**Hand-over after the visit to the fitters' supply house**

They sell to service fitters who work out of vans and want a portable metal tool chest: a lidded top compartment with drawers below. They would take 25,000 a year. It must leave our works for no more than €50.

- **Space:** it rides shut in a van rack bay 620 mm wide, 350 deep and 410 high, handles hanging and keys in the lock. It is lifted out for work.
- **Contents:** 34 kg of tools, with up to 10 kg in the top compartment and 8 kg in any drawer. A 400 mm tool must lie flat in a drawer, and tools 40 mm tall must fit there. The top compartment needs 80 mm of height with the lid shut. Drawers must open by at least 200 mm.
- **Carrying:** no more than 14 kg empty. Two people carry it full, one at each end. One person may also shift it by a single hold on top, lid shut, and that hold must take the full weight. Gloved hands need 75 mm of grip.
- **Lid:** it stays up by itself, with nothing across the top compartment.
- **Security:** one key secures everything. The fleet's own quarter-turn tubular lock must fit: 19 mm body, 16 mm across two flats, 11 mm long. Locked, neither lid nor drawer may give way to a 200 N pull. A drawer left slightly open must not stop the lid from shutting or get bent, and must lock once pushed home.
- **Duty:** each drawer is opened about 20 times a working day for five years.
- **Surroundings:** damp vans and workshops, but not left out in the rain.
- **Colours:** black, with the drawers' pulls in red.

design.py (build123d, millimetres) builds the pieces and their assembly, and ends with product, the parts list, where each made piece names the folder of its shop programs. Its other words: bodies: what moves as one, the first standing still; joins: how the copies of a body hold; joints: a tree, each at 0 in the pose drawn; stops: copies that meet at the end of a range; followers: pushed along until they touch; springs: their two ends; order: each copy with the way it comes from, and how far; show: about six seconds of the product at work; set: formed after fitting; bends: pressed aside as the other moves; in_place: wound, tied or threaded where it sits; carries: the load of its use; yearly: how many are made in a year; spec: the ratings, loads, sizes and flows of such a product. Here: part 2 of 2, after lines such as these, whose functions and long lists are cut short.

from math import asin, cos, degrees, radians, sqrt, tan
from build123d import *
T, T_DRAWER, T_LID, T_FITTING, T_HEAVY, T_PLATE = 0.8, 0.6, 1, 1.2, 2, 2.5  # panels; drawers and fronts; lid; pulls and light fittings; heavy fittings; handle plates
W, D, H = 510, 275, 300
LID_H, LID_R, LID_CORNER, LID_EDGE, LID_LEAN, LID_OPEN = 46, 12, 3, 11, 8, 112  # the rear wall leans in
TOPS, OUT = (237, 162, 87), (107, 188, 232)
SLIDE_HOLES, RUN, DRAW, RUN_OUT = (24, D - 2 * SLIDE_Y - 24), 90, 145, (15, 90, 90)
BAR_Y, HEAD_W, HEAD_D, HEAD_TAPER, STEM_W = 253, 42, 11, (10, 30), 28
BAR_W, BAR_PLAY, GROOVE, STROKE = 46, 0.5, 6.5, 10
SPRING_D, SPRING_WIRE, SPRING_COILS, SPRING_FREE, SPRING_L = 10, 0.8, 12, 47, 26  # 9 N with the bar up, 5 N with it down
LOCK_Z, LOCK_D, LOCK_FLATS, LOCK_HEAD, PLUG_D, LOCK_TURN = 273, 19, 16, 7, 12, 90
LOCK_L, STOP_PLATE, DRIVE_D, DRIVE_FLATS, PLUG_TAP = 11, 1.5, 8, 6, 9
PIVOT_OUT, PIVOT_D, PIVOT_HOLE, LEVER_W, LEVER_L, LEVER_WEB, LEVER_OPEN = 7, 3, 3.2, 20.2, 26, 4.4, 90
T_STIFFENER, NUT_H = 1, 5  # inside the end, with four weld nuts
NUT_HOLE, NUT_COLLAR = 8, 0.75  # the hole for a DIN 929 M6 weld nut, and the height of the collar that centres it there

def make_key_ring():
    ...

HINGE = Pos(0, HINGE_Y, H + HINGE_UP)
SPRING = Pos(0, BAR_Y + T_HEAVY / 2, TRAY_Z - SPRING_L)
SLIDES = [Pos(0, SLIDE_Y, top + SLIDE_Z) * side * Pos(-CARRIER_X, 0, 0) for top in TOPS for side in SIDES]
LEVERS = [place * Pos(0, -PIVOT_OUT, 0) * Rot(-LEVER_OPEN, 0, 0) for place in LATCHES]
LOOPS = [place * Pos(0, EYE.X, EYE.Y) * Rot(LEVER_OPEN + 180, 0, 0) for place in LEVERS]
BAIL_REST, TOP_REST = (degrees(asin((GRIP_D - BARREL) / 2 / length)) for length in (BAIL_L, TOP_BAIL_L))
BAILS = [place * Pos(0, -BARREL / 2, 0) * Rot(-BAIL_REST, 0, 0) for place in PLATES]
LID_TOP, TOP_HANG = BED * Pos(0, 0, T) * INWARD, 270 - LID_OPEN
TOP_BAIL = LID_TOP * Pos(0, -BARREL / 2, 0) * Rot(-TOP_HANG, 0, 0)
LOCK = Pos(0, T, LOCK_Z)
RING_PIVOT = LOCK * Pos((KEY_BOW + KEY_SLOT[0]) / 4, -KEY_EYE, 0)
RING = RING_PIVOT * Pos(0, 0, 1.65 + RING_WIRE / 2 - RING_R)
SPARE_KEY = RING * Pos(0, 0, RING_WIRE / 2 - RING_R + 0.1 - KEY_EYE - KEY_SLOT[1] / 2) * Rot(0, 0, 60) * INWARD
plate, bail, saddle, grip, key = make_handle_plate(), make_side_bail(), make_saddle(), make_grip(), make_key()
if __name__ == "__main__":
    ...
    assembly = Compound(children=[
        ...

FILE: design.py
        *[place * key for place in (LOCK, SPARE_KEY)],  # Key
        RING * make_key_ring(),  # Key ring-1
    ])


def made(folder, finish="black gloss paint", material="steel DC01", **more):
    return {"folder": folder, "material": material, "finish": finish, **more}


def copies(name, *numbers):
    return [f"{name}-{n}" for n in numbers]

def nth(name, i, each):
    """The copies that belong to the i-th drawer, latch or handle, which has so many each."""
    return copies(name, *range((i - 1) * each + 1, i * each + 1))


def hinge(name, on, place, axis=(1, 0, 0), **more):
    return {"name": name, "type": "hinge", "on": on, "moves": name, "at": place.position,
            "axis": (place * Pos(axis)).position - place.position, **more}


def slide(name, on, axis, low, high, place, **more):
    return {"name": name, "type": "slide", "on": on, "moves": name, "at": place.position, "axis": axis, "range": [low, high], **more}


def put(names, way, travel=40, **more):
    return {"put": names, "from": way, "travel": travel, **more}


def lid_way(*way):
    return Vector(way).rotate(Axis.X, -LID_OPEN)


UP, DOWN, FRONT, REAR, LEFT, RIGHT = (0, 0, 1), (0, 0, -1), (0, -1, 0), (0, 1, 0), (-1, 0, 0), (1, 0, 0)
THREE, SIX, PAIR = (1, 2, 3), range(1, 7), ((1, "Left end-1", LEFT, RIGHT), (2, "Right end-1", RIGHT, LEFT))
FULL = 470  # newtons: the chest and 34 kg of tools
LID_ENDS = ["Left lid end-1", "Right lid end-1"]
SLIDE = {"bought": "three-member ball-bearing drawer slide 35 x 250 with hold-in bumper, 15 kg a pair", "finish": "blackened steel", "material": "steel"}
PIANO = {"bought": "weld-on piano stop hinge 60 x 1.2 x 490, opens 112 degrees", "finish": "black gloss paint", "material": "steel"}
CAM_LOCK = {"bought": "tubular cam lock, 11 long, for a 19 x 16 hole, quarter turn", "finish": "chrome", "material": "zinc"}
HARD_STEEL = "structural steel S355"  # cold-forming S355MC for the plates, cold-drawn low-carbon wire for the bails
LOOP_OVER, LOOP_SHUT = -196, -268.5  # swung over the keeper, and drawn down
DRAWERS_IN = {f"drawer {i}": run - out for i, run, out in zip(THREE, RUN_OUT, OUT)} | {f"runner {n}": -RUN_OUT[(n - 1) // 2] for n in SIX}
CLEAR = {"ring": -90, "loop 1": -40, "loop 2": -40}  # the spare key and the loops hang in the top pull's way, and swing aside

product = {
    "name": "Three-drawer steel tool chest",
    "yearly": 25000,
    "pieces": {
        "Back": made("back"), "Left end": made("left_end"), "Right end": made("right_end"), "Rail": made("rail"),
        "Tray": made("tray"), "Carrier": made("carrier"), "Stiffener": made("stiffener"),
        "Lock lug": made("lug"), "Handle bed": made("bed"), "Bar guide": made("guide"), "Lock bar": made("lock_bar"),
        "Lid": made("lid"), "Left lid end": made("left_lid_end"), "Right lid end": made("right_lid_end"), "Catch": made("catch"), "Lifter": made("lifter"),
        "Bar spring": made("bar_spring", "stainless steel", "stainless steel 304"),
        "Drawer": made("drawer"), "Drawer front": made("front"), "Pull": made("pull", "#f2423c paint"),
        "Liner": made("liner", "black foam", "foam"),
        "Latch base": made("latch_base", "chrome"), "Latch lever": made("lever", "chrome"), "Keeper": made("keeper", "chrome", "mild steel S235"),
        "Latch loop": made("loop", "stainless steel", "stainless spring steel 301", flexible=True),
        "Handle plate": made("handle_plate", "zinc steel", HARD_STEEL), "Saddle": made("saddle", "zinc steel", "mild steel S235"),
        "Side bail": made("side_bail", "zinc steel", HARD_STEEL), "Top bail": made("top_bail", "zinc steel", HARD_STEEL),
        "Grip": made("grip", "black rubber", "TPE"), "Cam": made("cam", "zinc steel"),
        "Back leaf": {**PIANO, "grams": 170}, "Lid leaf": {**PIANO, "grams": 150},
        "Slide outer": {**SLIDE, "grams": 100}, "Slide middle": {**SLIDE, "grams": 80}, "Slide inner": {**SLIDE, "grams": 50},
        "Lock housing": {**CAM_LOCK, "threads": [{"male": True, "d": LOCK_D, "pitch": 1, "from": [0, 0, 0], "to": [0, LOCK_L, 0]}]},
        "Lock plug": {**CAM_LOCK, "threads": [{"male": False, "d": 4, "pitch": 0.7, "from": [0, LOCK_L + T_HEAVY, 0], "to": [0, LOCK_L + T_HEAVY - PLUG_TAP, 0]}]},
        "Lock nut": {"bought": "cam lock nut M19 x 1", "finish": "zinc steel", "material": "steel",
                     "threads": [{"male": False, "d": LOCK_D, "pitch": 1, "from": [0, 0, 0], "to": [0, 0, 4]}]},
        "Key": {"bought": "tubular key, supplied with the lock", "finish": "chrome", "material": "steel"},
        "Key ring": {"bought": "split ring 20 mm", "finish": "chrome", "material": "steel"},
        "Cam screw": {"bought": "ISO7045 M4x8"}, "Cam washer": {"bought": "ISO7089 M4"},
        "Serrated washer": {"bought": "serrated lock washer DIN 6798-A for M4", "finish": "zinc steel", "material": "steel"},
        "Handle bolt": {"bought": "ISO4017 M6x12"}, "Handle washer": {"bought": "ISO7089 M6"},  # bolts with thread lock
        "Handle nut": {"bought": "hexagon weld nut DIN 929 M6", "finish": "black gloss paint", "material": "steel",  # plugged for coating
                       "threads": [{"male": False, "d": 6, "pitch": 1, "from": [0, 0, -NUT_COLLAR], "to": [0, 0, NUT_H - NUT_COLLAR]}]},
        "Carrier rivet": {"bought": "RIVET 4x1.8"}, "Drawer rivet": {"bought": "RIVET 4x1.6"},  # blind rivets, set from one side
        "Pull rivet": {"bought": "RIVET 3x1.8"},  # a blind rivet too: the pull's face hides its far end
        "Latch rivet": {"bought": "RIVET 3x1.8"}, "Keeper rivet": {"bought": "RIVET 3x2.2"}, "Lever washer": {"bought": "DIN137 M3"},
        "Latch pivot": {"bought": "semi-tubular rivet DIN 6791 3 x 22", "finish": "zinc steel", "material": "steel", "set": True},
        "Saddle rivet": {"bought": "RIVET 4x3.8"},
    },
    "bodies": {
        "case": ["Back-1"],
        "lid": ["Lid-1", "Lid leaf-1", "Lifter-1", "Catch-1", "Handle bed-1", *LID_ENDS, *nth("Keeper", 1, 2),
                *nth("Saddle", 1, 2), *nth("Keeper rivet", 1, 4), *nth("Saddle rivet", 1, 4)],
        "bar": ["Lock bar-1"],
        **{f"runner {n}": [f"Slide middle-{n}"] for n in SIX},
        **{f"drawer {i}": [f"Drawer-{i}", f"Drawer front-{i}", f"Lock lug-{i}", f"Pull-{i}", f"Liner-{i}", *nth("Pull rivet", i, 3),
                           *nth("Slide inner", i, 2), *nth("Drawer rivet", i, 4)] for i in THREE},
        **{f"lever {i}": [f"Latch lever-{i}"] for i in (1, 2)},
        **{f"loop {i}": [f"Latch loop-{i}"] for i in (1, 2)},
        **{f"handle {i}": [f"Side bail-{i}", f"Grip-{i}"] for i in (1, 2)},
        "top handle": ["Top bail-1", "Grip-3"],
        "plug": ["Lock plug-1", "Cam-1", "Cam washer-1", "Serrated washer-1", "Cam screw-1"],
        "key": ["Key-1"],
        "ring": ["Key ring-1", "Key-2"],  # the spare key swings freely on the ring
    },
    "joins": [  # spot welds; the nuts are projection welded
        *[[a, "Back-1", "weld"] for a in ("Bar guide-1", "Bar guide-2", "Tray-1")],
        ["Rail-1", "Tray-1", "weld"], ["Back leaf-1", "Tray-1", "weld"], ["Lifter-1", "Lid leaf-1", "weld"],
        *[[end, b, "weld"] for i, end, _, _ in PAIR for b in ("Back-1", "Tray-1", "Rail-1", f"Stiffener-{i}", f"Carrier-{i}")],
        *[[nut, f"Stiffener-{i}", "weld"] for i in (1, 2) for nut in nth("Handle nut", i, 4)],
        *[[a, "Lid-1", "weld"] for a in (*LID_ENDS, "Catch-1", "Handle bed-1", "Lid leaf-1")],
        *[[f"{a}-{i}", f"Drawer-{i}", "weld"] for a in ("Drawer front", "Lock lug") for i in THREE],
        *[[f"Liner-{i}", f"Drawer-{i}", "rests"] for i in THREE],
        *[[f"Grip-{i}", b, "overmould"] for i, b in zip(THREE, ("Side bail-1", "Side bail-2", "Top bail-1"))],
        ["Key-2", "Key ring-1", "linked"],
    ],
    "joints": [
        hinge("lid", "case", HINGE, range=[0, LID_OPEN], holds_by="hand", after=CLEAR | DRAWERS_IN),  # stays open by its weight
        slide("bar", "case", UP, -STROKE, 0, Pos(0, BAR_Y, H)),
        *[joint for i, run, out in zip(THREE, RUN_OUT, OUT) for joint in (  # each drawer runs on both its runners
            slide(f"runner {2 * i - 1}", "case", FRONT, -run, RUN - run, SLIDES[2 * i - 2], after={f"drawer {i}": 2 * run - out} | CLEAR),
            slide(f"runner {2 * i}", "case", FRONT, -run, RUN - run, SLIDES[2 * i - 1], after={f"drawer {i}": RUN - out} | CLEAR),
            slide(f"drawer {i}", f"runner {2 * i - 1}", FRONT, run - out, DRAW + run - out, SLIDES[2 * i - 2], after=CLEAR))],
        # wave washers keep an open lever up; a shut one is held past centre by the pull of its loop
        *[hinge(f"lever {i}", "case", LEVERS[i - 1], range=[0, LEVER_OPEN], holds_by=[f"Lever washer-{2 * i}", f"Latch lever-{i}"],
                after={f"loop {i}": -180}) for i in (1, 2)],
        *[hinge(f"loop {i}", f"lever {i}", LOOPS[i - 1], slack=True) for i in (1, 2)],
        *[hinge(f"handle {i}", "case", BAILS[i - 1], range=[BAIL_REST - 90, 0], holds_by="hand") for i in (1, 2)],
        hinge("top handle", "lid", TOP_BAIL, range=[TOP_HANG + TOP_REST - 180, TOP_HANG - TOP_REST], holds_by="hand"),
        hinge("plug", "case", LOCK, axis=REAR, range=[0, LOCK_TURN], holds_by=["Lock plug-1", "Lock housing-1"]),
        slide("key", "plug", FRONT, 0, 10, LOCK, comes_out=True),
        hinge("ring", "key", RING_PIVOT, axis=REAR, slack=True),
    ],
    "stops": [
        {"joint": "lid", "at": 0, "between": ["Lid leaf-1", "Back leaf-1"]},
        {"joint": "lid", "at": LID_OPEN, "between": ["Left lid end-1", "Left end-1"]},
        *[{"joint": f"lever {i}", "at": LEVER_OPEN, "between": [f"Latch lever-{i}", f"Latch base-{i}"]} for i in (1, 2)],
        *[{"joint": f"handle {i}", "at": BAIL_REST - 90, "between": [f"Side bail-{i}", f"Handle plate-{i}"]} for i in (1, 2)],
    ],
    "followers": [{"joint": "bar", "between": ["Lock bar-1", "Lifter-1"], "toward": -1}],
    "springs": [{"copy": "Bar spring-1", "from": ["bar", SPRING.position], "to": ["case", (SPRING * Pos(0, 0, SPRING_L)).position]}],
    "bends": [[f"Latch loop-{i}", f"Keeper-{i}"] for i in (1, 2)],
    "order": [
        {"put": ["Back-1"]},
        put(nth("Bar guide", 1, 2), FRONT),
        put(["Tray-1"], FRONT, 280),
        put(["Rail-1"], FRONT),
        *[step for i, end, out, inward in PAIR for step in (
            {"group": end, "steps": [{"put": [f"Stiffener-{i}"]}, put(nth("Handle nut", i, 4), inward), put([end], out, 60)]},
            put([f"@{end}"], out, 60))],
        *[{"put": [f"Carrier-{i}"], "path": [Vector(inward) * 40, (0, -D, 0)]} for i, _, _, inward in PAIR],
        {"group": "lid", "steps": [
            {"put": ["Lid-1"]}, put(["Handle bed-1"], lid_way(*UP)), put(LID_ENDS, lid_way(*DOWN), 60),
            {"put": ["Catch-1"], "path": [lid_way(0, 10, 0), lid_way(0, 0, -60)]},
            put(["Back leaf-1", "Lid leaf-1"], lid_way(*DOWN), 60), put(["Lifter-1"], lid_way(*FRONT))]},
        put(["@lid"], UP, 60),
        # the case is welded now, and is powder coated before any of the rest goes on
        put(["Lock bar-1"], UP, 320), put(["Bar spring-1"], FRONT, 280),  # the bar is coated by itself and greased; it lifts out again
        put(["Lock housing-1", "Lock plug-1"], FRONT),
        *[put([f"{a}-1"], REAR) for a in ("Lock nut", "Cam", "Cam washer", "Serrated washer", "Cam screw")],
        *[step for i, end, out, inward in PAIR for step in (
            {"group": f"latch {i}", "steps": [
                {"put": [f"Latch base-{i}"]}, put([f"Latch lever-{i}"], FRONT), put(nth("Lever washer", i, 2), UP),
                put([f"Latch pivot-{i}"], RIGHT), put([f"Latch loop-{i}"], DOWN)]},  # the loop's ends spring into the eyes
            put([f"@latch {i}"], FRONT), put(nth("Latch rivet", i, 2), FRONT),
            put([f"Keeper-{i}"], lid_way(*FRONT)), put(nth("Keeper rivet", i, 2), lid_way(*FRONT)),
            # each grip is moulded round its bail, not pushed on
            {"group": f"handle {i}", "steps": [{"put": [f"Side bail-{i}"]}, put([f"Grip-{i}"], out), put([f"Handle plate-{i}"], out)]},
            put([f"@handle {i}"], out), put(nth("Handle washer", i, 4), out), put(nth("Handle bolt", i, 4), out))],
        {"group": "top handle", "steps": [{"put": ["Top bail-1"]}, put(["Grip-3"], REAR)]},
        put(["@top handle"], lid_way(*UP)), put(nth("Saddle", 1, 2), lid_way(*UP)), put(nth("Saddle rivet", 1, 4), lid_way(*UP)),
        *[step for n in SIX for step in (  # the inner members come out, and are riveted to the drawers on the bench
            put([f"Slide {member}-{n}" for member in ("outer", "middle", "inner")], RIGHT if n % 2 else LEFT),
            put(nth("Carrier rivet", n, 2), RIGHT if n % 2 else LEFT))],
        *[step for i in THREE[::-1] for step in (
            {"group": f"drawer {i}", "steps": [
                {"put": [f"Drawer-{i}"]}, put([f"Drawer front-{i}"], FRONT), put([f"Lock lug-{i}"], DOWN), put([f"Pull-{i}"], UP),
                put(nth("Pull rivet", i, 3), REAR), put([f"Liner-{i}"], UP, 70)]},
            put([f"@drawer {i}"], FRONT, 260),
            put(nth("Drawer rivet", 2 * i - 1, 2), RIGHT), put(nth("Drawer rivet", 2 * i, 2), LEFT))],

        put(["Key-1"], FRONT), put(["Key-2"], FRONT), {"put": ["Key ring-1"], "in_place": "opened"},  # the keys come on their ring
    ],
    "carries": [{"on": ["Tray-1"], "newtons": 100}, *[{"on": [f"Drawer-{i}"], "newtons": 80} for i in THREE]],  # one full drawer out at a time
    "spec": {"work": [{"drive": "lid", "by": "hand", "out": "bar", "travel": STROKE}],
             "loads": [*[{"joint": f"handle {i}", "newtons": FULL / 2} for i in (1, 2)],
                       {"on": "Grip-3", "newtons": FULL, "way": lid_way(*UP)}]},  # square to the lid, which is then shut and latched

    "show": [
        {"move": CLEAR, "seconds": 0.3},
        {"move": DRAWERS_IN, "seconds": 1.2},
        {"move": {"lid": LID_OPEN, "top handle": TOP_HANG + TOP_REST - 180, "ring": 0}, "seconds": 1.2},
        {"move": {"loop 1": LOOP_OVER, "loop 2": LOOP_OVER}, "seconds": 0.3},
        {"move": {"lever 1": LEVER_OPEN, "lever 2": LEVER_OPEN, "loop 1": LOOP_SHUT, "loop 2": LOOP_SHUT}, "seconds": 0.4},
        {"move": {"plug": LOCK_TURN, "ring": -LOCK_TURN, "handle 1": BAIL_REST - 90, "handle 2": BAIL_REST - 90}, "seconds": 0.6},
        {"move": {"plug": 0, "ring": 0, "handle 1": 0, "handle 2": 0}, "seconds": 0.5},
        {"move": {"lever 1": 0, "lever 2": 0, "loop 1": LOOP_OVER, "loop 2": LOOP_OVER}, "seconds": 0.3},
        {"move": CLEAR, "seconds": 0.3},
        {"move": {"lid": 0, "top handle": 0}, "seconds": 1},
        {"move": dict.fromkeys(DRAWERS_IN, 0), "seconds": 1},
        {"move": dict.fromkeys(CLEAR, 0), "seconds": 0.3},
    ],
}
